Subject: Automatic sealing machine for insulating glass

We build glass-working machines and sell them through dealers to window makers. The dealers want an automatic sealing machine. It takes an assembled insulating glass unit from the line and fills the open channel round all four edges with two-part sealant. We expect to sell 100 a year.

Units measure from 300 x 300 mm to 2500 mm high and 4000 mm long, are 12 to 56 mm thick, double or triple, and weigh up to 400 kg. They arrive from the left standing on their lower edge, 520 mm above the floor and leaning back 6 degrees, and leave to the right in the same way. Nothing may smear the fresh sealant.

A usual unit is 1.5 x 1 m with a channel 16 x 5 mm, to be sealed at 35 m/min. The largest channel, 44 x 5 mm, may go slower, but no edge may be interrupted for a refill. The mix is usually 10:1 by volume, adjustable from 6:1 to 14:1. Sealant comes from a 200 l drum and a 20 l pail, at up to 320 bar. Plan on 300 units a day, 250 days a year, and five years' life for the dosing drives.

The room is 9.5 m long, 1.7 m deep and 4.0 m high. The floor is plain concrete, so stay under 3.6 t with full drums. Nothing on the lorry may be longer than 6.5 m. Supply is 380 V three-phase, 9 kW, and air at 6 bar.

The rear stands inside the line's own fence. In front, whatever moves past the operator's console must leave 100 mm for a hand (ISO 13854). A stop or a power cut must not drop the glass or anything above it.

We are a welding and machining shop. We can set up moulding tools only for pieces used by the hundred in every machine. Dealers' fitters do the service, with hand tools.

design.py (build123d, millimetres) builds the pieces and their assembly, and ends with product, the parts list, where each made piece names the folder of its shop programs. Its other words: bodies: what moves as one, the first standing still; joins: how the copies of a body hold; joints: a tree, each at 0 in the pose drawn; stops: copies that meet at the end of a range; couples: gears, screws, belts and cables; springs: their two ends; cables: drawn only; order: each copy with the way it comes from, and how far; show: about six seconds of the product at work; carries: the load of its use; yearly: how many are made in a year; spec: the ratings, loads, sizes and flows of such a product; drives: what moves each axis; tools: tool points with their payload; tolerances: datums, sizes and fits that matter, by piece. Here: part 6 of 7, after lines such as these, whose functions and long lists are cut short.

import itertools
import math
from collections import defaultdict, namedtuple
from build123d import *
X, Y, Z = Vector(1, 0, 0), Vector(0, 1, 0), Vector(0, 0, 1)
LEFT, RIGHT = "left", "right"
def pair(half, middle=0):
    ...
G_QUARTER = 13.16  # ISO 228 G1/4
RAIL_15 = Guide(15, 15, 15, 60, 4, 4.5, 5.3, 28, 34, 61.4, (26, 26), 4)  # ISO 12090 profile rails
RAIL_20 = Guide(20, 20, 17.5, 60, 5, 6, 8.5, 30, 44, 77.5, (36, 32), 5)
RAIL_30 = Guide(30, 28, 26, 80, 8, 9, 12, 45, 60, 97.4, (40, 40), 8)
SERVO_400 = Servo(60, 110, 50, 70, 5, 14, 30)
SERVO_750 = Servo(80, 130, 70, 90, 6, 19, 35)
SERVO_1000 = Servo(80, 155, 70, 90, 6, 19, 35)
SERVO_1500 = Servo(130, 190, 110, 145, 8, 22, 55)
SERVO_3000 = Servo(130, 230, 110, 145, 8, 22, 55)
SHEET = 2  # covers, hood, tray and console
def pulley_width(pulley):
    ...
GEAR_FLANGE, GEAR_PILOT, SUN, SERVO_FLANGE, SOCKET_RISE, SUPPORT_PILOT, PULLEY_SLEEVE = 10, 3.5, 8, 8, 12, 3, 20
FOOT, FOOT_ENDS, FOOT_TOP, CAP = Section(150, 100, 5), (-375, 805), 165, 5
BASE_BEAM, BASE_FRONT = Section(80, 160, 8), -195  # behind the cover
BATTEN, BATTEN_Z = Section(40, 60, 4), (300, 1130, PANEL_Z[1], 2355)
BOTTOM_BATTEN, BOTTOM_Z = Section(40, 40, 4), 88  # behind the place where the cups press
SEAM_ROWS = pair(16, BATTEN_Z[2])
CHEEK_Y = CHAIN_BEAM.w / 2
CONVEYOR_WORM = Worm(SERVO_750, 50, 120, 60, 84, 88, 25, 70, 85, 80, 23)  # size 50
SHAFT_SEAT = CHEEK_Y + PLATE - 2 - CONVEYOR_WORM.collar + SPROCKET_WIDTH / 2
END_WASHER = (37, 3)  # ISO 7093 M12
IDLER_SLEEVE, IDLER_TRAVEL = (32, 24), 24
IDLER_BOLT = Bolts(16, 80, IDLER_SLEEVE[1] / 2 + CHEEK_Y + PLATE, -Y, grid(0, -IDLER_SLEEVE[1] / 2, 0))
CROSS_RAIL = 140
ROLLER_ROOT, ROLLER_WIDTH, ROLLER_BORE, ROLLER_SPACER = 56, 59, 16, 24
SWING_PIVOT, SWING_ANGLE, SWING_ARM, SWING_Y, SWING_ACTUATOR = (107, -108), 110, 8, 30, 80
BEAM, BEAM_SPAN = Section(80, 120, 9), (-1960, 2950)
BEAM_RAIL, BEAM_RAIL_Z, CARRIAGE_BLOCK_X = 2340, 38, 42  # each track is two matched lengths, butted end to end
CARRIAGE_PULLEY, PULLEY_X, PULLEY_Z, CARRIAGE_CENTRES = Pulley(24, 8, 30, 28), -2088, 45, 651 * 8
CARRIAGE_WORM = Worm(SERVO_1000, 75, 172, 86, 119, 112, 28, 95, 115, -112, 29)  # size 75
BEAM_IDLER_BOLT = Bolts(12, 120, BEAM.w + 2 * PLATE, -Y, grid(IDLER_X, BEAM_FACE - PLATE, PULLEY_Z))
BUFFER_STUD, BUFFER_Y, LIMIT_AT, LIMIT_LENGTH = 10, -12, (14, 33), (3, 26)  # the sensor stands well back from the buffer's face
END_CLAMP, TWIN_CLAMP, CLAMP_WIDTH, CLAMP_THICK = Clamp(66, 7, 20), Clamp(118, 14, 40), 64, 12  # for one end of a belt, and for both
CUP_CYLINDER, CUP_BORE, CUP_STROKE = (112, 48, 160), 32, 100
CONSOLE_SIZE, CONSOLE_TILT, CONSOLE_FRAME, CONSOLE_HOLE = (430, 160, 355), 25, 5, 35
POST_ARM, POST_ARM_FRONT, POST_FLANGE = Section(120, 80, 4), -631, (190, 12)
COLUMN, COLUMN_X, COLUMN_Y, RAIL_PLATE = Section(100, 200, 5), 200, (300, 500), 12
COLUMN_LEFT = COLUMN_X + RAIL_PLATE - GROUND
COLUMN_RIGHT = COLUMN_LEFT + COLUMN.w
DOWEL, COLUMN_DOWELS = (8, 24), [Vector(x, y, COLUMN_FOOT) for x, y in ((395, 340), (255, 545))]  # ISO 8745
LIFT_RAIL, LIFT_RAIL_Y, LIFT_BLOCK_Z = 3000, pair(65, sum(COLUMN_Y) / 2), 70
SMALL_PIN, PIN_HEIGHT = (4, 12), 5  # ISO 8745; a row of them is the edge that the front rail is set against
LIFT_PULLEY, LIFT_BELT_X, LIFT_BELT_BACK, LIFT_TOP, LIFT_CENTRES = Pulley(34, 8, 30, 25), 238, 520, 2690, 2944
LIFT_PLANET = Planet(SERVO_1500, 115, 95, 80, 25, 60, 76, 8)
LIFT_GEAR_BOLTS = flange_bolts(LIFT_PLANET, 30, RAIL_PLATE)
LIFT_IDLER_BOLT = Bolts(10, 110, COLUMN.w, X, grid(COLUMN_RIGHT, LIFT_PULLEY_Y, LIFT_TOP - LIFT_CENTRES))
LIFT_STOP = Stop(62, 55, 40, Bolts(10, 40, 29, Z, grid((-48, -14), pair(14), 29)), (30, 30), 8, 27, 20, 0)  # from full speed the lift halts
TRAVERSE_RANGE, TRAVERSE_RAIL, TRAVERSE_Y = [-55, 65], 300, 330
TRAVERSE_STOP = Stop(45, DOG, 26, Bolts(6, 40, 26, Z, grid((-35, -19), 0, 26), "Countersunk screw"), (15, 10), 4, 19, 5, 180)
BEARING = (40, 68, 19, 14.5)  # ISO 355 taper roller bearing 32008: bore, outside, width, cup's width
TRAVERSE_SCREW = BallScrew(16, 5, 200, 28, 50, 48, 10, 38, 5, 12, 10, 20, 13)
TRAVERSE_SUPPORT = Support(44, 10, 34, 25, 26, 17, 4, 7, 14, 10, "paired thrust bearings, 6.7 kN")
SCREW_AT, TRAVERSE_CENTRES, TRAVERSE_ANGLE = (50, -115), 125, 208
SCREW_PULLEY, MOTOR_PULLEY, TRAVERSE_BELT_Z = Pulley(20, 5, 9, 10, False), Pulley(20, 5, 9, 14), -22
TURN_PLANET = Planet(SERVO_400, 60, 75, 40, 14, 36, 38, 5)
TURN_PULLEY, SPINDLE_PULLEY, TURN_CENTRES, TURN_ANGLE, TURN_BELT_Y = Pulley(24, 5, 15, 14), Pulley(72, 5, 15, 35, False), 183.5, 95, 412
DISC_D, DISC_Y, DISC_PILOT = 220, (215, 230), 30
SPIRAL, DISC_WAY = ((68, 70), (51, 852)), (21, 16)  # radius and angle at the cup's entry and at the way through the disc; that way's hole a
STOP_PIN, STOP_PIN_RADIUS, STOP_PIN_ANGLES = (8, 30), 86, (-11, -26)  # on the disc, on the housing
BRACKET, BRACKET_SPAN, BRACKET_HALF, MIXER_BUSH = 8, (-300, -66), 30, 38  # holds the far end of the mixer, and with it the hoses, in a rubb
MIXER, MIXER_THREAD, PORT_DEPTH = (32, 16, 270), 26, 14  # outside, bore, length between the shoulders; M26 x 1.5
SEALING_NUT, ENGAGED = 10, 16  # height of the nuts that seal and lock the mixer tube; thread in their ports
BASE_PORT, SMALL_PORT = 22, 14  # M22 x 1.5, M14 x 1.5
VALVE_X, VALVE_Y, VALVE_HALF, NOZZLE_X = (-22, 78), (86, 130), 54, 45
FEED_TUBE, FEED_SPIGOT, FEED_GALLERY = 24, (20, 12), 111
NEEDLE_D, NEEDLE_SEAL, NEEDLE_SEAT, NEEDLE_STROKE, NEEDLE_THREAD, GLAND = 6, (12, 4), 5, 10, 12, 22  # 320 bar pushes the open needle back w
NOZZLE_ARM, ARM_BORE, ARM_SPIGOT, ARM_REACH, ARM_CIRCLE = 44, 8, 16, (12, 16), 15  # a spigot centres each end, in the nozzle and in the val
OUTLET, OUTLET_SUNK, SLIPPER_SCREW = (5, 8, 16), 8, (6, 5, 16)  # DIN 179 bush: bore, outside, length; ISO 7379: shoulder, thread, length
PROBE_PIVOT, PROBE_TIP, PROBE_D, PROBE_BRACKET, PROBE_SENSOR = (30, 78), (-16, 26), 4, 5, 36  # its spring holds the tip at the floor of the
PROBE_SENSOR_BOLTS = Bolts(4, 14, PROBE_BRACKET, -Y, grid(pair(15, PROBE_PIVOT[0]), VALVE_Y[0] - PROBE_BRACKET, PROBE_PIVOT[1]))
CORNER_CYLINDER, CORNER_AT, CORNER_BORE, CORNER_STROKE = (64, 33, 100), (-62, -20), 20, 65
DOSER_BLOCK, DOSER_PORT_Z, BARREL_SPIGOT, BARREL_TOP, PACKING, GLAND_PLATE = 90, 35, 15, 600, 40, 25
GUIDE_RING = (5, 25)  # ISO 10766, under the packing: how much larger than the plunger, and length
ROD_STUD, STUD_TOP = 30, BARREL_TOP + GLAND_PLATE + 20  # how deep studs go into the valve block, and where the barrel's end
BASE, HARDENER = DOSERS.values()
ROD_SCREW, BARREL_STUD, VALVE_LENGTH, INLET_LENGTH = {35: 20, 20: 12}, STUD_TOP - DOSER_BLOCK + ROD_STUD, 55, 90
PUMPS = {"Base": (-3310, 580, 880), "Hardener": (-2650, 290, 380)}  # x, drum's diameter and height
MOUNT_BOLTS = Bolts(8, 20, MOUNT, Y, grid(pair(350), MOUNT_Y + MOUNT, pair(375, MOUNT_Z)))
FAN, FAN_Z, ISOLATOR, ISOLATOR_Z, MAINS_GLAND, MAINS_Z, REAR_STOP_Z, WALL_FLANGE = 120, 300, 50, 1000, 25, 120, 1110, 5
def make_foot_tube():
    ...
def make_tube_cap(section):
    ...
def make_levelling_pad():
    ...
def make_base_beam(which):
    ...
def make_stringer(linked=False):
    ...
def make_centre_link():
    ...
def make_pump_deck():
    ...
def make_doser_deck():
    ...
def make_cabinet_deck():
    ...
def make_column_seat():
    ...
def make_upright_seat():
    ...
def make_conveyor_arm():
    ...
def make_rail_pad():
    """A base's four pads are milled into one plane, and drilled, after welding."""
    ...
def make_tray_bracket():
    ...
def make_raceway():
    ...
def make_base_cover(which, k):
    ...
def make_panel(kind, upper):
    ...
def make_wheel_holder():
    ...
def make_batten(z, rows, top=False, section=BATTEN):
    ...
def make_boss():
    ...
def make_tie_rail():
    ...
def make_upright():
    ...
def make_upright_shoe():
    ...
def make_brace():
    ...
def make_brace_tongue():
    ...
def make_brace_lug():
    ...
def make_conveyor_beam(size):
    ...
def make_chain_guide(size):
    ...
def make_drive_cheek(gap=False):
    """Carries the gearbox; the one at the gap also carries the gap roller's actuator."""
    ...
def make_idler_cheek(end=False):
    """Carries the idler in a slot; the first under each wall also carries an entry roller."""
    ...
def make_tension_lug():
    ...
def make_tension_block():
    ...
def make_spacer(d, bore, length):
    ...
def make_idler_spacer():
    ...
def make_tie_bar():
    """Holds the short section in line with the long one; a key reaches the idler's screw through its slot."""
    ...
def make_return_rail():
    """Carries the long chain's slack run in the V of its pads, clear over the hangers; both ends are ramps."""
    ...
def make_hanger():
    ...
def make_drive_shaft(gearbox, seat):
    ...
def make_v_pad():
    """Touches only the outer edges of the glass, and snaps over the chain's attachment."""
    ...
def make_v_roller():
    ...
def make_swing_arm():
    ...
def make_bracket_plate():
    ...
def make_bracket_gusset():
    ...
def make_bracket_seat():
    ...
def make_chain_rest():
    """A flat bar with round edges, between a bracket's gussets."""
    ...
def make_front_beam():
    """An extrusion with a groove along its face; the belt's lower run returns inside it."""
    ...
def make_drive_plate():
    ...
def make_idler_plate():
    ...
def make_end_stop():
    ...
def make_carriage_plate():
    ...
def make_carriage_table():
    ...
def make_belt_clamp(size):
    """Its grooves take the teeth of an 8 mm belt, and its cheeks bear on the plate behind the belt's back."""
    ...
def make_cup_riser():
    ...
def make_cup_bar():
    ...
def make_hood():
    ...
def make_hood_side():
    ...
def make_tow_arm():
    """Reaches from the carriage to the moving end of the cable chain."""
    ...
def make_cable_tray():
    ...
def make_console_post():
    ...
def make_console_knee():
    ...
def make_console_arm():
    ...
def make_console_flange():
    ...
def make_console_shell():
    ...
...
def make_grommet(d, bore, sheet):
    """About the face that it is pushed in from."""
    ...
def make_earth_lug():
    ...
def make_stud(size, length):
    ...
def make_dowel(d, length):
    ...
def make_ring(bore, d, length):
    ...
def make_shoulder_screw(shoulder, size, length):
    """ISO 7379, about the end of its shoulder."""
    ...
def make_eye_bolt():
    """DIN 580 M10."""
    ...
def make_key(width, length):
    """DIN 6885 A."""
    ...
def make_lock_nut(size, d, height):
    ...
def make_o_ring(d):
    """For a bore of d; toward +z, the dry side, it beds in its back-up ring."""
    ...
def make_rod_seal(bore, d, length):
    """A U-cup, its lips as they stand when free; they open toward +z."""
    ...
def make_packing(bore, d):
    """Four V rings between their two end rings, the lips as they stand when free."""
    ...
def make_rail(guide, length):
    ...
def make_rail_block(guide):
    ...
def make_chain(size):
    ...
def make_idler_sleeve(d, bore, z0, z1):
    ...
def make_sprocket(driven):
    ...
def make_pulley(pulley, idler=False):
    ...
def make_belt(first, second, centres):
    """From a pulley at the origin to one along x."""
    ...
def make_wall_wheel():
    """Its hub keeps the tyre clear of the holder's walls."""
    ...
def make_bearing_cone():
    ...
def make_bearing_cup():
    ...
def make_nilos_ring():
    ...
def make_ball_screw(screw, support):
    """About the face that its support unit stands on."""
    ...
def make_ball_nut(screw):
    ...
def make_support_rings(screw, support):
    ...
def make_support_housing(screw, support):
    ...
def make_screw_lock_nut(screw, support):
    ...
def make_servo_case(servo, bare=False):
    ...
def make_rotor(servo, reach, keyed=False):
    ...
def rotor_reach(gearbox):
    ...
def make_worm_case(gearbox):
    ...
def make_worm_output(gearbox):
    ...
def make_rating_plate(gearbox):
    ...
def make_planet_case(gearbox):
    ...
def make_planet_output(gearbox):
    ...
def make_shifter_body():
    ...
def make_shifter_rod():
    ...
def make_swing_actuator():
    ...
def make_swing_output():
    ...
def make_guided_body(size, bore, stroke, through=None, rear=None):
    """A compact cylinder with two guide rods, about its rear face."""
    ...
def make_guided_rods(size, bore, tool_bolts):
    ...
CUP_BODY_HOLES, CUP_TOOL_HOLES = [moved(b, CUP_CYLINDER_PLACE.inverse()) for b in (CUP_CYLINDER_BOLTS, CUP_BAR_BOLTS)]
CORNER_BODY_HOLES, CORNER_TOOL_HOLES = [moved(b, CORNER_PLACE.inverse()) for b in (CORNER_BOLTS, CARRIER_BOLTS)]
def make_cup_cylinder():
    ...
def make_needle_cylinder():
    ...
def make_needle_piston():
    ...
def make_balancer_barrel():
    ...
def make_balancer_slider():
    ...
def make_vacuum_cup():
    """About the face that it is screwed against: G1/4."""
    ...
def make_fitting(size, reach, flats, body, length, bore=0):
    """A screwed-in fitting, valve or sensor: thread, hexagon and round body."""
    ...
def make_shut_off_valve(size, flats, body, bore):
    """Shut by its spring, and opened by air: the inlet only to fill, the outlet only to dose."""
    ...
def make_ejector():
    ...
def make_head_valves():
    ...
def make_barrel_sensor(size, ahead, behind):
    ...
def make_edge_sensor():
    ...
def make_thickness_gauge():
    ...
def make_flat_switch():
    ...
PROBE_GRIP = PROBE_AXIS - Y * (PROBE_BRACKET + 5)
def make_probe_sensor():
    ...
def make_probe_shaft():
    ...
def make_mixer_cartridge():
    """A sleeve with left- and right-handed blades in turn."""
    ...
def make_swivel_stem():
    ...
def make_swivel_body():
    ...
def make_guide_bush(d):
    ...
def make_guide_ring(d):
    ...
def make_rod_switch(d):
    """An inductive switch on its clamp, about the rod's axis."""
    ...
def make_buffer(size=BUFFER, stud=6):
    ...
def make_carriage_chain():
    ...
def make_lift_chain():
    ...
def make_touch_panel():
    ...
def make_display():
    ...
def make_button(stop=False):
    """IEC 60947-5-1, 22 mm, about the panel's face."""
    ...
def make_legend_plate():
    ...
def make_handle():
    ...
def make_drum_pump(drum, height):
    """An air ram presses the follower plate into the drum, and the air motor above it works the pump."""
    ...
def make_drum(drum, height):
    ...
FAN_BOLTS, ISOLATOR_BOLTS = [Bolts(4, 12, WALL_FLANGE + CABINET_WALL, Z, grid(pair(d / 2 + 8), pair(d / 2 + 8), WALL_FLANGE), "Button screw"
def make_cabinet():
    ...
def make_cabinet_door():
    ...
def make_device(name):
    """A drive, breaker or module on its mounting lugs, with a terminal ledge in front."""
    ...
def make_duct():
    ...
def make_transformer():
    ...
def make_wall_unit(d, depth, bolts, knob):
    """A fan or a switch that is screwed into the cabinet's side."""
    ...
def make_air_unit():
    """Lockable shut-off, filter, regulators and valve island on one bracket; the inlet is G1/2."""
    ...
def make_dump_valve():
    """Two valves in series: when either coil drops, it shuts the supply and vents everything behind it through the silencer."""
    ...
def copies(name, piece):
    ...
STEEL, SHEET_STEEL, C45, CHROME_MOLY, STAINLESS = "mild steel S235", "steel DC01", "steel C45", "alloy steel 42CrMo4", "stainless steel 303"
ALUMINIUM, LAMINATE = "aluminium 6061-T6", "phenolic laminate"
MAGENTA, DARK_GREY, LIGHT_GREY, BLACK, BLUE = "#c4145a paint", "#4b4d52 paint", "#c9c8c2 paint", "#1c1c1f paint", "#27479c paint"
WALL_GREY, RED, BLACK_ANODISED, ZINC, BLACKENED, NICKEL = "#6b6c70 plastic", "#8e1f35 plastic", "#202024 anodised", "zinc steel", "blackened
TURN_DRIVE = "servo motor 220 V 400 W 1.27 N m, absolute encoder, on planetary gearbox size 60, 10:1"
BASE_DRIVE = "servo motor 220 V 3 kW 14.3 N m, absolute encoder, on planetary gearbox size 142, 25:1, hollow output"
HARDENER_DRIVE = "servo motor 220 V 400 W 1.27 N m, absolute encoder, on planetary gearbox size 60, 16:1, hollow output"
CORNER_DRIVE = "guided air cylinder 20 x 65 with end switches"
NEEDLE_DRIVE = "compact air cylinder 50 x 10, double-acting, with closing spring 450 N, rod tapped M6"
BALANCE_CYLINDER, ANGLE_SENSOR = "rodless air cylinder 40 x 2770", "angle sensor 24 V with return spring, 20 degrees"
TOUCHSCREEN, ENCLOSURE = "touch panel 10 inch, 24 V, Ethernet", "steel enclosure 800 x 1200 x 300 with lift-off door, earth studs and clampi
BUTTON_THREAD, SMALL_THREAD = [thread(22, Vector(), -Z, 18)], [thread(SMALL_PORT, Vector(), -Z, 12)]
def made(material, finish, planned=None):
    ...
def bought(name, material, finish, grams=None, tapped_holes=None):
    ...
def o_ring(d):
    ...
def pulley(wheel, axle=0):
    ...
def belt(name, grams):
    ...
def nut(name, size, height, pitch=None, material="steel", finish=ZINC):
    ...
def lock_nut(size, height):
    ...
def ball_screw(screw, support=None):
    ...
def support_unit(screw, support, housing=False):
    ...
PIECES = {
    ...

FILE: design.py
    "Nilos ring": bought("Nilos ring 32008 XAV", "steel", "zinc steel"),
    "Spindle nut": lock_nut(BEARING[0], 11),
    "Turn motor": bought(TURN_DRIVE, "aluminium", BLACK, 900),
    "Turn rotor": bought(TURN_DRIVE, "steel", "steel", 400),
    "Turn gearbox": bought(TURN_DRIVE, "steel", BLACK, 800),
    "Turn output": bought(TURN_DRIVE, "steel", "steel", 350),
    "Turn pulley": pulley(TURN_PULLEY),
    "Spindle pulley": pulley(SPINDLE_PULLEY),
    "Turn belt": belt("HTD 5M, 15 wide, endless, 615 long", 35),
    "Needle seal": bought("hydraulic rod seal 6 x 12 x 4, polyurethane u-cup, 400 bar", "TPU", "blue plastic", 1),
    "Feed O-ring": o_ring(FEED_SPIGOT[0]),
    "Shoulder screw 6x16": bought("shoulder screw 6 x 16, M5, ISO 7379, stainless", "stainless steel", "stainless steel", 7, [thread(SLIPPER_SCREW[1], Vector(), -Z, 9.5)]),
    "Outlet bush": bought("drill bush DIN 179 A 5 x 8 x 16, stainless", "stainless steel", "stainless steel", 4),
    "Arm O-ring": o_ring(ARM_SPIGOT),
    "Sealing nut M26": nut("sealing lock nut M26x1.5 with PTFE ring, 400 bar", MIXER_THREAD, SEALING_NUT),
    "Disc grommet": bought("rubber cable bush for a 21 mm hole, 15 mm wall", "rubber", "black rubber"),
    "Mixer bush": bought("rubber pipe grommet for a 38 mm hole, 8 mm wall, gripping a 32 mm pipe", "rubber", "black rubber"),
    "Mixer cartridge": bought("static mixer cartridge 16 mm, 16 elements", "stainless steel", "stainless steel", 150),
    "Gallery plug": bought("screw plug M10 with sealing ring", "stainless steel", "stainless steel", 10, [thread(10, Vector(), -Z, 10)]),
    "Head valves": bought("two 5/2 solenoid valves on a manifold, 24 V", "aluminium", "black plastic", 240),
    "Edge sensor": bought("reflective laser sensor for the glass edge, 24 V", "PBT", "black plastic", 40, [thread(8, Vector(), -Z, 14)]),
    "Needle cylinder": bought(NEEDLE_DRIVE, "aluminium", "aluminium", 430),
    "Needle piston": bought(NEEDLE_DRIVE, "steel", "chrome", 110, [thread(NEEDLE_D, (NOZZLE_X, NEEDLE_ROD, 0), Y, 14, False)]),
    "Probe sensor": bought(ANGLE_SENSOR, "PBT", "black plastic", 35, threads(PROBE_SENSOR_BOLTS)),
    "Probe shaft": bought(ANGLE_SENSOR, "stainless steel", "stainless steel", 15, [thread(3, PROBE_GRIP + Z * 5, -Z, 5 - PROBE_D / 2, False)]),
    "Corner cylinder": bought(CORNER_DRIVE, "aluminium", "aluminium", 450, threads(CORNER_BODY_HOLES)),
    "Corner rods": bought(CORNER_DRIVE, "steel", "chrome", 280, threads(CORNER_TOOL_HOLES)),
    # dosers, pumps and electrics
    "Base block": made(C45, NICKEL, [thread(BASE.stud, p, -Z, ROD_STUD + 2, False) for p in stud_points(BASE, DOSER_BLOCK)]),
    "Base barrel": made(CHROME_MOLY, NICKEL),
    "Base stud": made(CHROME_MOLY, BLACKENED, [thread(BASE.stud, Z * a, Z, b - a) for a, b in barrel_stud_threads(BASE)]),
    "Base gland plate": made(C45, BLACKENED),
    "Base plunger": made(CHROME_MOLY, "chrome"),
    "Base ram": made(C45, BLACKENED),
    "Base ram foot": made(C45, BLACKENED),
    "Base crosshead": made(STEEL, BLACKENED),
    "Base tie rod": made(C45, "chrome"),
    "Base top plate": made(STEEL, BLACKENED),
    "Base O-ring": o_ring(BASE.packing),
    "Base packing": bought(f"V packing set {BASE.plunger} x {BASE.packing} x {PACKING}, fabric-reinforced FKM, 400 bar", "rubber FKM", "black rubber"),
    "Base guide ring": bought(f"rod guide ring {BASE.plunger} x {BASE.plunger + GUIDE_RING[0]} x {GUIDE_RING[1]}, fabric-reinforced phenolic", LAMINATE, "#7a4a2a plastic"),
    "Base guide bush": bought(f"flanged bronze bush {BASE.rod} x {BASE.bush}", "bronze", "brass"),
    "Base limit switch": bought(f"inductive limit switch 24 V on a clamp for a {BASE.rod} mm rod", "aluminium", "black plastic", 70),
    "Base ball screw": ball_screw(BASE.screw, BASE.support),
    "Base ball nut": ball_screw(BASE.screw),
    "Base support": support_unit(BASE.screw, BASE.support, housing=True),
    "Base support rings": support_unit(BASE.screw, BASE.support),
    "Base lock nut": lock_nut(BASE.screw.journal, BASE.support.nut_length - SUPPORT_PILOT),
    "Hardener block": made(C45, NICKEL, [thread(HARDENER.stud, p, -Z, ROD_STUD + 2, False) for p in stud_points(HARDENER, DOSER_BLOCK)]),
    "Hardener barrel": made(CHROME_MOLY, NICKEL),
    "Hardener stud": made(CHROME_MOLY, BLACKENED, [thread(HARDENER.stud, Z * a, Z, b - a) for a, b in barrel_stud_threads(HARDENER)]),
    "Hardener gland plate": made(C45, BLACKENED),
    "Hardener plunger": made(CHROME_MOLY, "chrome"),
    "Hardener ram": made(C45, BLACKENED),
    "Hardener ram foot": made(C45, BLACKENED),
    "Hardener crosshead": made(STEEL, BLACKENED),
    "Hardener tie rod": made(C45, "chrome"),
    "Hardener top plate": made(STEEL, BLACKENED),
    "Hardener O-ring": o_ring(HARDENER.packing),
    "Hardener packing": bought(f"V packing set {HARDENER.plunger} x {HARDENER.packing} x {PACKING}, fabric-reinforced FKM, 400 bar", "rubber FKM", "black rubber"),
    "Hardener guide ring": bought(f"rod guide ring {HARDENER.plunger} x {HARDENER.plunger + GUIDE_RING[0]} x {GUIDE_RING[1]}, fabric-reinforced phenolic", LAMINATE, "#7a4a2a plastic"),
    "Hardener guide bush": bought(f"flanged bronze bush {HARDENER.rod} x {HARDENER.bush}", "bronze", "brass"),
    "Hardener limit switch": bought(f"inductive limit switch 24 V on a clamp for a {HARDENER.rod} mm rod", "aluminium", "black plastic", 70),
    "Hardener ball screw": ball_screw(HARDENER.screw, HARDENER.support),
    "Hardener ball nut": ball_screw(HARDENER.screw),
    "Hardener support": support_unit(HARDENER.screw, HARDENER.support, housing=True),
    "Hardener support rings": support_unit(HARDENER.screw, HARDENER.support),
    "Hardener lock nut": lock_nut(HARDENER.screw.journal, HARDENER.support.nut_length - SUPPORT_PILOT),
    "Base motor": bought(BASE_DRIVE, "aluminium", BLACK, 8500),
    "Base rotor": bought(BASE_DRIVE, "steel", "steel", 4000),
    "Base gearbox": bought(BASE_DRIVE, "steel", "aluminium", 12500),
    "Base output": bought(BASE_DRIVE, "steel", "steel", 5500),
    "Hardener motor": bought(HARDENER_DRIVE, "aluminium", BLACK, 900),
    "Hardener rotor": bought(HARDENER_DRIVE, "steel", "steel", 400),
    "Hardener gearbox": bought(HARDENER_DRIVE, "steel", BLACK, 1000),
    "Hardener output": bought(HARDENER_DRIVE, "steel", "steel", 300),
    "Base inlet valve": bought("air-operated inlet valve M22x1.5, shut by a spring, with seal and hose end, 400 bar", "stainless steel", "stainless steel", 600, [thread(BASE_PORT, Vector(), -Z, 12)]),
    "Base outlet valve": bought("air-operated outlet valve M22x1.5, shut by a spring, with seal and hose end, 400 bar", "stainless steel", "stainless steel", 600, [thread(BASE_PORT, Vector(), -Z, 12)]),
    "Hardener inlet valve": bought("air-operated inlet valve M14x1.5, shut by a spring, with seal and hose end, 400 bar", "stainless steel", "stainless steel", 400, SMALL_THREAD),
    "Hardener outlet valve": bought("air-operated outlet valve M14x1.5, shut by a spring, with seal and hose end, 400 bar", "stainless steel", "stainless steel", 400, SMALL_THREAD),
    "Base check valve": bought("check valve M22x1.5 with seal and hose end, 400 bar", "stainless steel", "stainless steel", 220, [thread(BASE_PORT, Vector(), -Z, 12)]),
    "Hardener check valve": bought("check valve M14x1.5 with seal and hose end, 400 bar", "stainless steel", "stainless steel", 110, SMALL_THREAD),
    "Pressure sensor": bought("flush pressure sensor M14x1.5, 400 bar, 24 V", "stainless steel", "stainless steel", 120, SMALL_THREAD),
    "Relief valve": bought("relief valve M14x1.5 with hose end, set to 350 bar", "stainless steel", "stainless steel", 150, SMALL_THREAD),
    "Base pump": bought("air-driven drum pump with ram for 200 l, 320 bar", "steel", LIGHT_GREY, 240000),
    "Hardener pump": bought("air-driven pail pump with ram for 20 l, 320 bar", "steel", LIGHT_GREY, 55000),
    "Base drum": bought("200 l drum of sealant base", "steel", BLUE, 290000),
    "Hardener drum": bought("20 l pail of hardener", "steel", BLACK, 22000),
    "Mounting plate": made(STEEL, ZINC),
    "Cabinet": bought(ENCLOSURE, "steel", LIGHT_GREY, 36000, threads(MOUNT_BOLTS)),
    "Cabinet door": bought(ENCLOSURE, "steel", LIGHT_GREY, 16000),
    "Transformer": bought("three-phase transformer 380 / 220 V, delta-star, 10 kVA", "steel", DARK_GREY, 62000),
    "Breakers": bought("circuit breakers: three-pole D 16 A, three-pole C 25 A, two-pole C 6 A", "PA6", "#d8d8d4 plastic", 1100),
    "Contactor": bought("four-pole contactor 40 A with mirror contact, coil 24 V", "PA6", "#55585e plastic", 650),
    "Safety relay": bought("two-channel safety relay 24 V", "PA6", "#e0b400 plastic", 200),
    "Power supply": bought("power supply 24 V 20 A", "aluminium", "aluminium", 1300),
    "Motion controller": bought("motion controller, EtherCAT, 48 inputs (8 analogue) and 32 outputs, 24 V", "ABS", "#2a2a2e plastic", 1200),
    "Small breaker": bought("circuit breaker, three-pole, C 10 A", "PA6", "#d8d8d4 plastic", 370),
    "Large breaker": bought("circuit breaker, three-pole, C 20 A", "PA6", "#d8d8d4 plastic", 370),
    "Shift drive": bought("DC motor drive 24 V, 5 A, 10 A peak, with encoder and end switch inputs", "ABS", "#2a2a2e plastic", 150),
    "Small drive": bought("servo drive 220 V, to 750 W, 17 A peak, with safe torque off", "ABS", "#2a2a2e plastic", 1200),
    "Large drive": bought("servo drive 220 V, to 3 kW, 50 A peak, with safe torque off", "ABS", "#2a2a2e plastic", 2600),
    "Terminal strip": bought("terminal strip, 100 ways with earth terminals, 32 A, and seven 24 V fuse terminals: five of 2 A, one of 4 A, one of 15 A", "PA6", "#8a8d92 plastic", 1100),
    "Wiring duct": bought("slotted wiring duct 40 x 60", "PVC", "#8a8d92 plastic", 250),
    "Filter fan": bought("filter fan 24 V 8 W", "ABS", "#d8d8d4 plastic", 500),
    "Isolator": bought("lockable main switch, three-pole, 400 V 40 A", "PA6", "#c0281e plastic", 220),
    "Mains gland": bought("cable gland M25x1.5", "PA6", "black plastic", 20, [thread(MAINS_GLAND, Vector(), -Z, 8, pitch=1.5)]),
    "Gland nut": nut("gland lock nut M25x1.5", MAINS_GLAND, 3.5, 1.5, "brass", NICKEL),
    "Earth lug": bought("crimp ring terminal M6, 6 mm2, with toothed ring", "copper", "tin"),
    "Air unit": bought("air service unit G1/2 with lockable shut-off, precision regulator and valve island, 24 V", "aluminium", "aluminium", 2600),
    "Dump valve": bought("two-channel monitored safety exhaust valve G1/2 with soft start, 24 V", "aluminium", "aluminium", 2000),
    # fasteners
    "End washer": bought("washer ISO7093 M12", "steel", ZINC, 22),
    "Key 3x10": bought("parallel key DIN6885 A 3x3x10", C45, "steel"),
    "Key 5x25": bought("parallel key DIN6885 A 5x5x25", C45, "steel"),
    "Key 8x25": bought("parallel key DIN6885 A 8x7x25", C45, "steel"),
    "Key 8x50": bought("parallel key DIN6885 A 8x7x50", C45, "steel"),
    "Key 10x18": bought("parallel key DIN6885 A 10x8x18", C45, "steel"),
    "Key 10x70": bought("parallel key DIN6885 A 10x8x70", C45, "steel"),
    "Dowel 4x12": bought("grooved pin ISO 8745 4 x 12, stainless", "stainless steel", "stainless steel"),
    "Dowel 8x24": bought("grooved pin ISO 8745 8 x 24", "steel", "steel"),
    "Stop pin": bought("grooved pin ISO 8745 8 x 30", "steel", "steel"),
    "Set screw M3x3": {"bought": "ISO4026 M3x3"},
    "Set screw M4x4": {"bought": "ISO4026 M4x4"},
    "Set screw M6x10": {"bought": "ISO4026 M6x10"},
    "Stud M8x25": {"bought": "ROD M8x25"},
    "Stud M12x60": {"bought": "ROD M12x60"},
    "Stud M20x60": {"bought": "ROD M20x60"},
    "Coach bolt": bought("carriage bolt M8 x 30, DIN 603, class 8.8, zinc plated", "steel", ZINC, None, [thread(8, Z * -8, -Z, LIFT_GEAR_BOLTS.length - 8)]),
    "Nut M4": {"bought": "ISO4032 M4"},
    "Nut M6": {"bought": "ISO4032 M6"},
    "Nut M8": {"bought": "ISO4032 M8"},
    "Nut M12": {"bought": "ISO4032 M12"},
    "Nut M16": {"bought": "ISO4032 M16"},
    "Thin nut M8": {"bought": "ISO4035 M8"},
    "Thin nut M10": {"bought": "ISO4035 M10"},
    "Thin nut M12": {"bought": "ISO4035 M12"},
    "Thin nut M24": {"bought": "ISO4035 M24"},
    "Sensor nut M8": {"bought": "ISO4035 M8x1"},
    "Sensor nut M18": nut("sensor lock nut M18x1", 18, 4, 1, "brass", NICKEL),
    "Flange nut M5": nut("serrated flange nut M5, class 8, zinc plated, DIN 6923", 5, 5),
    "Flange nut M8": nut("serrated flange nut M8, class 8, zinc plated, DIN 6923", 8, 8),
}

if __name__ == "__main__":
    assembly = Compound(children=[
        *copies("Left base beam", make_base_beam(LEFT)),  # Left base beam
        *copies("Right base beam", make_base_beam(RIGHT)),  # Right base beam
        *copies("Beam cap", make_tube_cap(BASE_BEAM)),  # Beam cap
        *copies("Foot tube", make_foot_tube()),  # Foot tube
        *copies("Foot cap", make_tube_cap(FOOT)),  # Foot cap
        *copies("Levelling pad", make_levelling_pad()),  # Levelling pad
        *copies("Front stringer", make_stringer()),  # Front stringer
        *copies("Rear stringer", make_stringer(linked=True)),  # Rear stringer
        *copies("Centre link", make_centre_link()),  # Centre link
        *copies("Pump deck", make_pump_deck()),  # Pump deck
        *copies("Doser deck", make_doser_deck()),  # Doser deck
        *copies("Cabinet deck", make_cabinet_deck()),  # Cabinet deck
        *copies("Column seat", make_column_seat()),  # Column seat
        *copies("Upright seat", make_upright_seat()),  # Upright seat
        *copies("Conveyor arm", make_conveyor_arm()),  # Conveyor arm
        *copies("Rail pad", make_rail_pad()),  # Rail pad
        *copies("Tray bracket", make_tray_bracket()),  # Tray bracket
        *copies("Raceway", make_raceway()),  # Raceway
        *copies("Plain cover", make_base_cover(LEFT, 0)),  # Plain cover
        *copies("Left middle cover", make_base_cover(LEFT, 1)),  # Left middle cover
        *copies("Left gap cover", make_base_cover(LEFT, 2)),  # Left gap cover
        *copies("Right gap cover", make_base_cover(RIGHT, 0)),  # Right gap cover
        *copies("Upright", make_upright()),  # Upright
        *copies("Upright shoe", make_upright_shoe()),  # Upright shoe
        *copies("Batten", make_batten(0, [0])),  # Batten
        *copies("Bottom batten", make_batten(0, [0], section=BOTTOM_BATTEN)),  # Bottom batten
        *copies("Seam batten", make_batten(BATTEN_Z[2], SEAM_ROWS)),  # Seam batten
        *copies("Stay batten", make_batten(BATTEN_Z[3], BATTEN_Z[3:], top=True)),  # Stay batten
        *copies("Brace", make_brace()),  # Brace
        *copies("Brace tongue", make_brace_tongue()),  # Brace tongue
        *copies("Boss", make_boss()),  # Boss
        *copies("Tie rail", make_tie_rail()),  # Tie rail
        *copies("Brace lug", make_brace_lug()),  # Brace lug
        *copies("Lower first panel", make_panel("first", False)),  # Lower first panel
        *copies("Lower middle panel", make_panel("middle", False)),  # Lower middle panel
        *copies("Lower end panel", make_panel("end", False)),  # Lower end panel
        *copies("Upper first panel", make_panel("first", True)),  # Upper first panel
        *copies("Upper middle panel", make_panel("middle", True)),  # Upper middle panel
        *copies("Upper end panel", make_panel("end", True)),  # Upper end panel
        *copies("Wheel holder", make_wheel_holder()),  # Wheel holder
        *copies("Wall wheel", make_wall_wheel()),  # Wall wheel
        *copies("Entry sensor", make_barrel_sensor(18, 3, 40)),  # Entry sensor
        *copies("Eye bolt", make_eye_bolt()),  # Eye bolt
        *copies("Short conveyor beam", make_conveyor_beam("short")),  # Short conveyor beam
        *copies("Long conveyor beam", make_conveyor_beam("long")),  # Long conveyor beam
        *copies("Drive cheek", make_drive_cheek()),  # Drive cheek
        *copies("Gap cheek", make_drive_cheek(gap=True)),  # Gap cheek
        *copies("Idler cheek", make_idler_cheek()),  # Idler cheek
        *copies("Entry cheek", make_idler_cheek(end=True)),  # Entry cheek
        *copies("Tension lug", make_tension_lug()),  # Tension lug
        *copies("Tension block", make_tension_block()),  # Tension block
        *copies("Idler spacer", make_idler_spacer()),  # Idler spacer
        *copies("Tie bar", make_tie_bar()),  # Tie bar
        *copies("Hanger", make_hanger()),  # Hanger
        *copies("Return rail", make_return_rail()),  # Return rail
        *copies("Short chain guide", make_chain_guide("short")),  # Short chain guide
        *copies("Long chain guide", make_chain_guide("long")),  # Long chain guide
        *copies("Conveyor shaft", make_drive_shaft(CONVEYOR_WORM, SHAFT_SEAT)),  # Conveyor shaft
        *copies("V pad", make_v_pad()),  # V pad
        *copies("V roller", make_v_roller()),  # V roller
        *copies("Roller spacer", make_spacer(ROLLER_SPACER, ROLLER_BORE + 0.1, CHEEK_Y - SWING_Y)),  # Roller spacer
        *copies("Swing arm", make_swing_arm()),  # Swing arm
        *copies("Short chain", make_chain("short")),  # Short chain
        *copies("Long chain", make_chain("long")),  # Long chain
        *copies("Drive sprocket", make_sprocket(True)),  # Drive sprocket
        *copies("Idler sprocket", make_sprocket(False)),  # Idler sprocket
        *copies("Sprocket sleeve", make_idler_sleeve(IDLER_SLEEVE[0], IDLER_BOLT.size, *pair(IDLER_SLEEVE[1] / 2))),  # Sprocket sleeve
        *copies("Conveyor motor", make_servo_case(SERVO_750)),  # Conveyor motor
        *copies("Conveyor rotor", make_rotor(SERVO_750, rotor_reach(CONVEYOR_WORM))),  # Conveyor rotor
        *copies("Conveyor gearbox", make_worm_case(CONVEYOR_WORM)),  # Conveyor gearbox
        *copies("Conveyor output", make_worm_output(CONVEYOR_WORM)),  # Conveyor output
        *copies("Cross rail", make_rail(RAIL_20, CROSS_RAIL)),  # Cross rail
        *copies("Cross block", make_rail_block(RAIL_20)),  # Cross block
        *copies("Shift cylinder", make_shifter_body()),  # Shift cylinder
        *copies("Shift rod", make_shifter_rod()),  # Shift rod
        *copies("Swing actuator", make_swing_actuator()),  # Swing actuator
        *copies("Swing output", make_swing_output()),  # Swing output
        *copies("Shoulder screw 16x60", make_shoulder_screw(ROLLER_BORE, 12, 60)),  # Shoulder screw 16x60
        *copies("Shoulder screw 16x70", make_shoulder_screw(ROLLER_BORE, 12, 70)),  # Shoulder screw 16x70
        *copies("Bracket plate", make_bracket_plate()),  # Bracket plate
        *copies("Bracket gusset", make_bracket_gusset()),  # Bracket gusset
        *copies("Bracket seat", make_bracket_seat()),  # Bracket seat
        *copies("Chain rest", make_chain_rest()),  # Chain rest
        *copies("Front beam", make_front_beam()),  # Front beam
        *copies("Drive plate", make_drive_plate()),  # Drive plate
        *copies("Idler plate", make_idler_plate()),  # Idler plate
        *copies("End stop", make_end_stop()),  # End stop
        *copies("Carriage shaft", make_drive_shaft(CARRIAGE_WORM, pulley_width(CARRIAGE_PULLEY))),  # Carriage shaft
        *copies("Carriage plate", make_carriage_plate()),  # Carriage plate
        *copies("Carriage table", make_carriage_table()),  # Carriage table
        *copies("Belt clamp", make_belt_clamp(END_CLAMP)),  # Belt clamp
        *copies("Cup riser", make_cup_riser()),  # Cup riser
        *copies("Cup bar", make_cup_bar()),  # Cup bar
        *copies("Hood", make_hood()),  # Hood
        *copies("Hood side", make_hood_side()),  # Hood side
        *copies("Tow arm", make_tow_arm()),  # Tow arm
        *copies("Cable tray", make_cable_tray()),  # Cable tray
        *copies("Beam rail", make_rail(RAIL_20, BEAM_RAIL)),  # Beam rail
        *copies("Beam block", make_rail_block(RAIL_20)),  # Beam block
        *copies("Buffer", make_buffer()),  # Buffer
        *copies("Limit switch", make_barrel_sensor(8, *LIMIT_LENGTH)),  # Limit switch
        *copies("Carriage motor", make_servo_case(SERVO_1000)),  # Carriage motor
        *copies("Carriage rotor", make_rotor(SERVO_1000, rotor_reach(CARRIAGE_WORM))),  # Carriage rotor
        *copies("Carriage gearbox", make_worm_case(CARRIAGE_WORM)),  # Carriage gearbox
        *copies("Carriage output", make_worm_output(CARRIAGE_WORM)),  # Carriage output
        *copies("Rating plate", make_rating_plate(CARRIAGE_WORM)),  # Rating plate
        *copies("Carriage pulley", make_pulley(CARRIAGE_PULLEY)),  # Carriage pulley
        *copies("Carriage idler", make_pulley(CARRIAGE_PULLEY, idler=True)),  # Carriage idler
        *copies("Carriage idler sleeve", make_idler_sleeve(PULLEY_SLEEVE, BEAM_IDLER_BOLT.size, *pair(BEAM.w / 2))),  # Carriage idler sleeve
        *copies("Carriage belt", make_belt(CARRIAGE_PULLEY, CARRIAGE_PULLEY, CARRIAGE_CENTRES)),  # Carriage belt
        *copies("Ejector", make_ejector()),  # Ejector
        *copies("Thickness gauge", make_thickness_gauge()),  # Thickness gauge
        *copies("Cup cylinder", make_cup_cylinder()),  # Cup cylinder
        *copies("Cup rods", make_guided_rods(CUP_CYLINDER, CUP_BORE, CUP_TOOL_HOLES)),  # Cup rods
        *copies("Vacuum cup", make_vacuum_cup()),  # Vacuum cup
        *copies("Cup fitting", make_fitting(G_QUARTER, 8, 17, 14, 18, 5)),  # Cup fitting
        *copies("Cable chain", make_carriage_chain()),  # Cable chain
        *copies("Console flange", make_console_flange()),  # Console flange
        *copies("Console arm", make_console_arm()),  # Console arm
        *copies("Arm cap", make_tube_cap(POST_ARM)),  # Arm cap
        *copies("Console knee", make_console_knee()),  # Console knee
        *copies("Console post", make_console_post()),  # Console post
        *copies("Console shell", make_console_shell()),  # Console shell
        *copies("Console side", make_console_side()),  # Console side
        *copies("Console frame", make_console_frame()),  # Console frame
        *copies("Console face", make_console_face()),  # Console face
        *copies("Console grommet", make_grommet(CONSOLE_HOLE, 28, SHEET)),  # Console grommet
        *copies("Handle", make_handle()),  # Handle
        *copies("Touch panel", make_touch_panel()),  # Touch panel
        *copies("Display", make_display()),  # Display
        *copies("Start button", make_button()),  # Start button
        *copies("Push button", make_button()),  # Push button
        *copies("Stop button", make_button(stop=True)),  # Stop button
        *copies("Button nut", make_lock_nut(22, 29, 6)),  # Button nut
        *copies("Legend plate", make_legend_plate()),  # Legend plate
        *copies("Column flange", make_column_flange()),  # Column flange
        *copies("Column tube", make_column_tube()),  # Column tube
        *copies("Rail plate", make_rail_plate()),  # Rail plate
        *copies("Foot cheek", make_foot_cheek()),  # Foot cheek
        *copies("Motor cheek", make_motor_cheek()),  # Motor cheek
        *copies("Column foot front", make_column_front(False)),  # Column foot front
        *copies("Column top front", make_column_front(True)),  # Column top front
        *copies("Column cap", make_column_cap()),  # Column cap
        *copies("Column stay", make_column_stay()),  # Column stay
        *copies("Stay plate", make_stay_plate()),  # Stay plate
        *copies("Lift stop", make_stop_block(LIFT_STOP)),  # Lift stop
        *copies("Jack lug", make_boss()),  # Jack lug
        *copies("Lift rail", make_rail(RAIL_30, LIFT_RAIL)),  # Lift rail
        *copies("Lift block", make_rail_block(RAIL_30)),  # Lift block
        *copies("Lift motor", make_servo_case(SERVO_1500)),  # Lift motor
        *copies("Lift rotor", make_rotor(SERVO_1500, rotor_reach(LIFT_PLANET))),  # Lift rotor
        *copies("Lift gearbox", make_planet_case(LIFT_PLANET)),  # Lift gearbox
        *copies("Lift output", make_planet_output(LIFT_PLANET)),  # Lift output
        *copies("Lift pulley", make_pulley(LIFT_PULLEY)),  # Lift pulley
        *copies("Lift idler", make_pulley(LIFT_PULLEY, idler=True)),  # Lift idler
        *copies("Lift idler sleeve", make_idler_sleeve(PULLEY_SLEEVE, LIFT_IDLER_BOLT.size, COLUMN_LEFT - LIFT_BELT_X, COLUMN_RIGHT - RAIL_PLATE - LIFT_BELT_X - 0.4)),  # Lift idler sleeve
        *copies("Lift belt", make_belt(LIFT_PULLEY, LIFT_PULLEY, LIFT_CENTRES)),  # Lift belt
        *copies("Lift buffer", make_buffer(LIFT_STOP.buffer, LIFT_STOP.stud)),  # Lift buffer
        *copies("Flat switch", make_flat_switch()),  # Flat switch
        *copies("Lift chain", make_lift_chain()),  # Lift chain
        *copies("Balance cylinder", make_balancer_barrel()),  # Balance cylinder
        *copies("Balance slider", make_balancer_slider()),  # Balance slider
        *copies("Lift plate", make_lift_plate()),  # Lift plate
        *copies("Stop dog", make_stop_dog()),  # Stop dog
        *copies("Balance link", make_balance_link()),  # Balance link
        *copies("Rear plate", make_rear_plate()),  # Rear plate
        *copies("Lift clamp", make_belt_clamp(TWIN_CLAMP)),  # Lift clamp
        *copies("Tie post", make_tie_post()),  # Tie post
        *copies("Cross slide", make_cross_slide()),  # Cross slide
        *copies("Traverse stop", make_stop_block(TRAVERSE_STOP)),  # Traverse stop
        *copies("Slide dog", make_slide_dog()),  # Slide dog
        *copies("Spindle housing", make_spindle_housing()),  # Spindle housing
        *copies("Head plate", make_head_plate()),  # Head plate
        *copies("Sensor mast", make_sensor_mast()),  # Sensor mast
        *copies("Spindle", make_spindle()),  # Spindle
        *copies("Hose cup", make_hose_cup()),  # Hose cup
        *copies("Mixer bracket", make_mixer_bracket()),  # Mixer bracket
        *copies("Swivel body", make_swivel_body()),  # Swivel body
        *copies("Swivel stem", make_swivel_stem()),  # Swivel stem
        *copies("Mixer tube", make_mixer_tube()),  # Mixer tube
        *copies("Mixing block", make_mixing_block()),  # Mixing block
        *copies("Rotary disc", make_rotary_disc()),  # Rotary disc
        *copies("Feed tube", make_feed_tube()),  # Feed tube
        *copies("Valve post", make_valve_post()),  # Valve post
        *copies("Valve block", make_valve_block()),  # Valve block
        *copies("Needle gland", make_needle_gland()),  # Needle gland
        *copies("Needle", make_needle()),  # Needle
        *copies("Nozzle arm", make_nozzle_arm()),  # Nozzle arm
        *copies("Nozzle", make_nozzle()),  # Nozzle
        *copies("Nozzle shoe", make_nozzle_shoe()),  # Nozzle shoe
        *copies("Shoe spring", make_shoe_spring()),  # Shoe spring
        *copies("Probe bracket", make_probe_bracket()),  # Probe bracket
        *copies("Depth probe", make_depth_probe()),  # Depth probe
        *copies("Corner plate", make_corner_plate()),  # Corner plate
        *copies("Corner knife", make_corner_knife()),  # Corner knife
        *copies("Traverse rail", make_rail(RAIL_15, TRAVERSE_RAIL)),  # Traverse rail
        *copies("Traverse block", make_rail_block(RAIL_15)),  # Traverse block
        *copies("Traverse screw", make_ball_screw(TRAVERSE_SCREW, TRAVERSE_SUPPORT)),  # Traverse screw
        *copies("Traverse nut", make_ball_nut(TRAVERSE_SCREW)),  # Traverse nut
        *copies("Traverse support", make_support_housing(TRAVERSE_SCREW, TRAVERSE_SUPPORT)),  # Traverse support
        *copies("Traverse support rings", make_support_rings(TRAVERSE_SCREW, TRAVERSE_SUPPORT)),  # Traverse support rings
        *copies("Traverse lock nut", make_screw_lock_nut(TRAVERSE_SCREW, TRAVERSE_SUPPORT)),  # Traverse lock nut
        *copies("Traverse motor", make_servo_case(SERVO_400, bare=True)),  # Traverse motor
        *copies("Traverse rotor", make_rotor(SERVO_400, SERVO_400.reach, keyed=True)),  # Traverse rotor
        *copies("Traverse motor pulley", make_pulley(MOTOR_PULLEY)),  # Traverse motor pulley
        *copies("Traverse screw pulley", make_pulley(SCREW_PULLEY)),  # Traverse screw pulley
        *copies("Traverse belt", make_belt(SCREW_PULLEY, MOTOR_PULLEY, TRAVERSE_CENTRES)),  # Traverse belt
        *copies("Traverse buffer", make_buffer(TRAVERSE_STOP.buffer, TRAVERSE_STOP.stud)),  # Traverse buffer
        *copies("Bearing cup", make_bearing_cup()),  # Bearing cup
        *copies("Bearing cone", make_bearing_cone()),  # Bearing cone
        *copies("Nilos ring", make_nilos_ring()),  # Nilos ring
        *copies("Spindle nut", make_lock_nut(BEARING[0], 58, 11)),  # Spindle nut
        *copies("Turn motor", make_servo_case(SERVO_400)),  # Turn motor
        *copies("Turn rotor", make_rotor(SERVO_400, rotor_reach(TURN_PLANET))),  # Turn rotor
        *copies("Turn gearbox", make_planet_case(TURN_PLANET)),  # Turn gearbox
        *copies("Turn output", make_planet_output(TURN_PLANET)),  # Turn output
        *copies("Turn pulley", make_pulley(TURN_PULLEY)),  # Turn pulley
        *copies("Spindle pulley", make_pulley(SPINDLE_PULLEY)),  # Spindle pulley
        *copies("Turn belt", make_belt(SPINDLE_PULLEY, TURN_PULLEY, TURN_CENTRES)),  # Turn belt
        *copies("Needle seal", make_rod_seal(NEEDLE_D, *NEEDLE_SEAL)),  # Needle seal
        *copies("Feed O-ring", make_o_ring(FEED_SPIGOT[0])),  # Feed O-ring
        *copies("Shoulder screw 6x16", make_shoulder_screw(*SLIPPER_SCREW)),  # Shoulder screw 6x16
        *copies("Outlet bush", make_ring(OUTLET[0], OUTLET[1] + 0.02, OUTLET[2])),  # Outlet bush
        *copies("Arm O-ring", make_o_ring(ARM_SPIGOT)),  # Arm O-ring
        *copies("Sealing nut M26", make_nut(MIXER_THREAD, SEALING_NUT, 36)),  # Sealing nut M26
        *copies("Disc grommet", make_grommet(*DISC_WAY, DISC_Y[1] - DISC_Y[0])),  # Disc grommet
        *copies("Mixer bush", make_grommet(MIXER_BUSH, MIXER[0] - 0.4, BRACKET)),  # Mixer bush
        *copies("Mixer cartridge", make_mixer_cartridge()),  # Mixer cartridge
        *copies("Gallery plug", make_fitting(10, 10, 14, 12, 5)),  # Gallery plug
        *copies("Head valves", make_head_valves()),  # Head valves
        *copies("Edge sensor", make_edge_sensor()),  # Edge sensor
        *copies("Needle cylinder", make_needle_cylinder()),  # Needle cylinder

        *copies("Needle piston", make_needle_piston()),  # Needle piston
        *copies("Probe sensor", make_probe_sensor()),  # Probe sensor
        *copies("Probe shaft", make_probe_shaft()),  # Probe shaft
        *copies("Corner cylinder", make_guided_body(CORNER_CYLINDER, CORNER_BORE, CORNER_STROKE, rear=CORNER_BODY_HOLES)),  # Corner cylinder
        *copies("Corner rods", make_guided_rods(CORNER_CYLINDER, CORNER_BORE, CORNER_TOOL_HOLES)),  # Corner rods
        *copies("Base block", make_doser_block(BASE)),  # Base block
        *copies("Base barrel", make_doser_barrel(BASE)),  # Base barrel
        *copies("Base stud", make_barrel_stud(BASE)),  # Base stud
        *copies("Base gland plate", make_gland_plate(BASE)),  # Base gland plate
        *copies("Base plunger", make_plunger(BASE)),  # Base plunger
        *copies("Base ram", make_ram(BASE)),  # Base ram
        *copies("Base ram foot", make_ram_foot(BASE)),  # Base ram foot
        *copies("Base crosshead", make_crosshead(BASE)),  # Base crosshead
        *copies("Base tie rod", make_tie_rod(BASE)),  # Base tie rod
        *copies("Base top plate", make_doser_top(BASE)),  # Base top plate
        *copies("Base O-ring", make_o_ring(BASE.packing)),  # Base O-ring
        *copies("Base packing", make_packing(BASE.plunger, BASE.packing)),  # Base packing
        *copies("Base guide ring", make_guide_ring(BASE)),  # Base guide ring
        *copies("Base guide bush", make_guide_bush(BASE)),  # Base guide bush
        *copies("Base limit switch", make_rod_switch(BASE)),  # Base limit switch
        *copies("Base ball screw", make_ball_screw(BASE.screw, BASE.support)),  # Base ball screw
        *copies("Base ball nut", make_ball_nut(BASE.screw)),  # Base ball nut
        *copies("Base support", make_support_housing(BASE.screw, BASE.support)),  # Base support
        *copies("Base support rings", make_support_rings(BASE.screw, BASE.support)),  # Base support rings
        *copies("Base lock nut", make_screw_lock_nut(BASE.screw, BASE.support)),  # Base lock nut
        *copies("Hardener block", make_doser_block(HARDENER)),  # Hardener block
        *copies("Hardener barrel", make_doser_barrel(HARDENER)),  # Hardener barrel
        *copies("Hardener stud", make_barrel_stud(HARDENER)),  # Hardener stud
        *copies("Hardener gland plate", make_gland_plate(HARDENER)),  # Hardener gland plate
        *copies("Hardener plunger", make_plunger(HARDENER)),  # Hardener plunger
        *copies("Hardener ram", make_ram(HARDENER)),  # Hardener ram
        *copies("Hardener ram foot", make_ram_foot(HARDENER)),  # Hardener ram foot
        *copies("Hardener crosshead", make_crosshead(HARDENER)),  # Hardener crosshead
        *copies("Hardener tie rod", make_tie_rod(HARDENER)),  # Hardener tie rod
        *copies("Hardener top plate", make_doser_top(HARDENER)),  # Hardener top plate
        *copies("Hardener O-ring", make_o_ring(HARDENER.packing)),  # Hardener O-ring
        *copies("Hardener packing", make_packing(HARDENER.plunger, HARDENER.packing)),  # Hardener packing
        *copies("Hardener guide ring", make_guide_ring(HARDENER)),  # Hardener guide ring
        *copies("Hardener guide bush", make_guide_bush(HARDENER)),  # Hardener guide bush
        *copies("Hardener limit switch", make_rod_switch(HARDENER)),  # Hardener limit switch
        *copies("Hardener ball screw", make_ball_screw(HARDENER.screw, HARDENER.support)),  # Hardener ball screw
        *copies("Hardener ball nut", make_ball_nut(HARDENER.screw)),  # Hardener ball nut
        *copies("Hardener support", make_support_housing(HARDENER.screw, HARDENER.support)),  # Hardener support
        *copies("Hardener support rings", make_support_rings(HARDENER.screw, HARDENER.support)),  # Hardener support rings
        *copies("Hardener lock nut", make_screw_lock_nut(HARDENER.screw, HARDENER.support)),  # Hardener lock nut
        *copies("Base motor", make_servo_case(SERVO_3000)),  # Base motor
        *copies("Base rotor", make_rotor(SERVO_3000, rotor_reach(BASE.gearbox))),  # Base rotor
        *copies("Base gearbox", make_planet_case(BASE.gearbox)),  # Base gearbox
        *copies("Base output", make_planet_output(BASE.gearbox)),  # Base output
        *copies("Hardener motor", make_servo_case(SERVO_400)),  # Hardener motor
        *copies("Hardener rotor", make_rotor(SERVO_400, rotor_reach(HARDENER.gearbox))),  # Hardener rotor
        *copies("Hardener gearbox", make_planet_case(HARDENER.gearbox)),  # Hardener gearbox
        *copies("Hardener output", make_planet_output(HARDENER.gearbox)),  # Hardener output
        *copies("Base inlet valve", make_shut_off_valve(BASE_PORT, 32, 38, 13)),  # Base inlet valve
        *copies("Base outlet valve", make_shut_off_valve(BASE_PORT, 32, 38, 13)),  # Base outlet valve
        *copies("Hardener inlet valve", make_shut_off_valve(SMALL_PORT, 22, 32, 6)),  # Hardener inlet valve
        *copies("Hardener outlet valve", make_shut_off_valve(SMALL_PORT, 22, 32, 6)),  # Hardener outlet valve
        *copies("Base check valve", make_fitting(BASE_PORT, 12, 32, 27, VALVE_LENGTH, 13)),  # Base check valve
        *copies("Hardener check valve", make_fitting(SMALL_PORT, 12, 22, 17, VALVE_LENGTH, 6)),  # Hardener check valve
        *copies("Pressure sensor", make_fitting(SMALL_PORT, 12, 24, 22, VALVE_LENGTH)),  # Pressure sensor
        *copies("Relief valve", make_fitting(SMALL_PORT, 12, 22, 20, VALVE_LENGTH, 6)),  # Relief valve
        *copies("Base pump", make_drum_pump(*PUMPS["Base"][1:])),  # Base pump
        *copies("Hardener pump", make_drum_pump(*PUMPS["Hardener"][1:])),  # Hardener pump
        *copies("Base drum", make_drum(*PUMPS["Base"][1:])),  # Base drum
        *copies("Hardener drum", make_drum(*PUMPS["Hardener"][1:])),  # Hardener drum
        *copies("Mounting plate", make_mounting_plate()),  # Mounting plate
        *copies("Cabinet", make_cabinet()),  # Cabinet
        *copies("Cabinet door", make_cabinet_door()),  # Cabinet door
        *copies("Transformer", make_transformer()),  # Transformer
        *copies("Breakers", make_device("Breakers")),  # Breakers
        *copies("Contactor", make_device("Contactor")),  # Contactor
        *copies("Safety relay", make_device("Safety relay")),  # Safety relay
        *copies("Power supply", make_device("Power supply")),  # Power supply
        *copies("Motion controller", make_device("Motion controller")),  # Motion controller
        *copies("Small breaker", make_device("Small breaker")),  # Small breaker
        *copies("Large breaker", make_device("Large breaker")),  # Large breaker
        *copies("Shift drive", make_device("Shift drive")),  # Shift drive
        *copies("Small drive", make_device("Small drive")),  # Small drive
        *copies("Large drive", make_device("Large drive")),  # Large drive
        *copies("Terminal strip", make_device("Terminal strip")),  # Terminal strip
        *copies("Wiring duct", make_duct()),  # Wiring duct
        *copies("Filter fan", make_wall_unit(FAN, 45, FAN_BOLTS, False)),  # Filter fan
        *copies("Isolator", make_wall_unit(ISOLATOR, 45, ISOLATOR_BOLTS, True)),  # Isolator
        *copies("Mains gland", make_fitting(MAINS_GLAND, 8, 30, 28, 28, 17)),  # Mains gland
        *copies("Gland nut", make_nut(MAINS_GLAND, 3.5, 30)),  # Gland nut
        *copies("Earth lug", make_earth_lug()),  # Earth lug
        *copies("Air unit", make_air_unit()),  # Air unit
        *copies("Dump valve", make_dump_valve()),  # Dump valve
        *copies("End washer", make_ring(13, *END_WASHER)),  # End washer
        *copies("Key 3x10", make_key(3, 10)),  # Key 3x10
        *copies("Key 5x25", make_key(5, 25)),  # Key 5x25
        *copies("Key 8x25", make_key(8, 25)),  # Key 8x25
        *copies("Key 8x50", make_key(8, 50)),  # Key 8x50
        *copies("Key 10x18", make_key(10, 18)),  # Key 10x18
        *copies("Key 10x70", make_key(10, 70)),  # Key 10x70
        *copies("Dowel 4x12", make_dowel(*SMALL_PIN)),  # Dowel 4x12
        *copies("Dowel 8x24", make_dowel(*DOWEL)),  # Dowel 8x24
        *copies("Stop pin", make_dowel(*STOP_PIN)),  # Stop pin
        *copies("Set screw M3x3", make_stud(3, 3)),  # Set screw M3x3
        *copies("Set screw M4x4", make_stud(4, 4)),  # Set screw M4x4
        *copies("Set screw M6x10", make_stud(6, 10)),  # Set screw M6x10
        *copies("Stud M8x25", make_stud(8, 25)),  # Stud M8x25
        *copies("Stud M12x60", make_stud(12, 60)),  # Stud M12x60
        *copies("Stud M20x60", make_stud(20, 60)),  # Stud M20x60
        *copies("Coach bolt", make_carriage_bolt()),  # Coach bolt
        *copies("Nut M4", make_nut(4)),  # Nut M4
        *copies("Nut M6", make_nut(6)),  # Nut M6
        *copies("Nut M8", make_nut(8)),  # Nut M8
        *copies("Nut M12", make_nut(12)),  # Nut M12
        *copies("Nut M16", make_nut(16)),  # Nut M16
        *copies("Thin nut M8", make_nut(8, 4)),  # Thin nut M8
        *copies("Thin nut M10", make_nut(10, 5)),  # Thin nut M10
        *copies("Thin nut M12", make_nut(12, 6)),  # Thin nut M12
        *copies("Thin nut M24", make_nut(24, 12)),  # Thin nut M24
        *copies("Sensor nut M8", make_nut(8, 4)),  # Sensor nut M8
        *copies("Sensor nut M18", make_nut(18, 4, 24)),  # Sensor nut M18
        *copies("Flange nut M5", make_flange_nut(5)),  # Flange nut M5
        *copies("Flange nut M8", make_flange_nut(8)),  # Flange nut M8
        *copies("Button screw M3x5, thread lock", make_screw("Button screw", 3, 5)),  # Button screw M3x5, thread lock
        *copies("Button screw M4x8", make_screw("Button screw", 4, 8)),  # Button screw M4x8
        *copies("Button screw M4x12", make_screw("Button screw", 4, 12)),  # Button screw M4x12
        *copies("Button screw M5x10", make_screw("Button screw", 5, 10)),  # Button screw M5x10
        *copies("Button screw M5x12, thread lock", make_screw("Button screw", 5, 12)),  # Button screw M5x12, thread lock
        *copies("Button screw M6x10", make_screw("Button screw", 6, 10)),  # Button screw M6x10
        *copies("Button screw M6x10, thread lock", make_screw("Button screw", 6, 10)),  # Button screw M6x10, thread lock
        *copies("Button screw M6x14", make_screw("Button screw", 6, 14)),  # Button screw M6x14
        *copies("Cap screw M3x12", make_screw("Cap screw", 3, 12)),  # Cap screw M3x12
        *copies("Cap screw M4x14", make_screw("Cap screw", 4, 14)),  # Cap screw M4x14
        *copies("Cap screw M4x20", make_screw("Cap screw", 4, 20)),  # Cap screw M4x20
        *copies("Cap screw M4x50", make_screw("Cap screw", 4, 50)),  # Cap screw M4x50
        *copies("Cap screw M5x14", make_screw("Cap screw", 5, 14)),  # Cap screw M5x14
        *copies("Cap screw M5x16", make_screw("Cap screw", 5, 16)),  # Cap screw M5x16
        *copies("Cap screw M5x20", make_screw("Cap screw", 5, 20)),  # Cap screw M5x20
        *copies("Cap screw M5x30", make_screw("Cap screw", 5, 30)),  # Cap screw M5x30
        *copies("Cap screw M6x16", make_screw("Cap screw", 6, 16)),  # Cap screw M6x16
        *copies("Cap screw M6x20", make_screw("Cap screw", 6, 20)),  # Cap screw M6x20
        *copies("Cap screw M6x40", make_screw("Cap screw", 6, 40)),  # Cap screw M6x40
        *copies("Cap screw M6x60", make_screw("Cap screw", 6, 60)),  # Cap screw M6x60
        *copies("Cap screw M6x75", make_screw("Cap screw", 6, 75)),  # Cap screw M6x75
        *copies("Cap screw M6x90", make_screw("Cap screw", 6, 90)),  # Cap screw M6x90
        *copies("Cap screw M8x20", make_screw("Cap screw", 8, 20)),  # Cap screw M8x20
        *copies("Cap screw M8x20, thread lock", make_screw("Cap screw", 8, 20)),  # Cap screw M8x20, thread lock
        *copies("Cap screw M8x25", make_screw("Cap screw", 8, 25)),  # Cap screw M8x25
        *copies("Cap screw M8x30", make_screw("Cap screw", 8, 30)),  # Cap screw M8x30
        *copies("Cap screw M8x50", make_screw("Cap screw", 8, 50)),  # Cap screw M8x50
        *copies("Cap screw M8x60", make_screw("Cap screw", 8, 60)),  # Cap screw M8x60
        *copies("Cap screw M8x100", make_screw("Cap screw", 8, 100)),  # Cap screw M8x100
        *copies("Cap screw M8x140", make_screw("Cap screw", 8, 140)),  # Cap screw M8x140
        *copies("Cap screw M10x20", make_screw("Cap screw", 10, 20)),  # Cap screw M10x20
        *copies("Cap screw M10x25", make_screw("Cap screw", 10, 25)),  # Cap screw M10x25
        *copies("Cap screw M10x40", make_screw("Cap screw", 10, 40)),  # Cap screw M10x40
        *copies("Cap screw M10x110", make_screw("Cap screw", 10, 110)),  # Cap screw M10x110
        *copies("Cap screw M12x25, thread lock", make_screw("Cap screw", 12, 25)),  # Cap screw M12x25, thread lock
        *copies("Cap screw M12x35", make_screw("Cap screw", 12, 35)),  # Cap screw M12x35
        *copies("Cap screw M12x120", make_screw("Cap screw", 12, 120)),  # Cap screw M12x120
        *copies("Cap screw M16x60", make_screw("Cap screw", 16, 60)),  # Cap screw M16x60
        *copies("Cap screw M16x80", make_screw("Cap screw", 16, 80)),  # Cap screw M16x80
        *copies("Cap screw M20x70", make_screw("Cap screw", 20, 70)),  # Cap screw M20x70
        *copies("Countersunk screw M4x16", make_screw("Countersunk screw", 4, 16)),  # Countersunk screw M4x16
        *copies("Countersunk screw M5x25", make_screw("Countersunk screw", 5, 25)),  # Countersunk screw M5x25
        *copies("Countersunk screw M6x30", make_screw("Countersunk screw", 6, 30)),  # Countersunk screw M6x30
        *copies("Countersunk screw M6x40", make_screw("Countersunk screw", 6, 40)),  # Countersunk screw M6x40
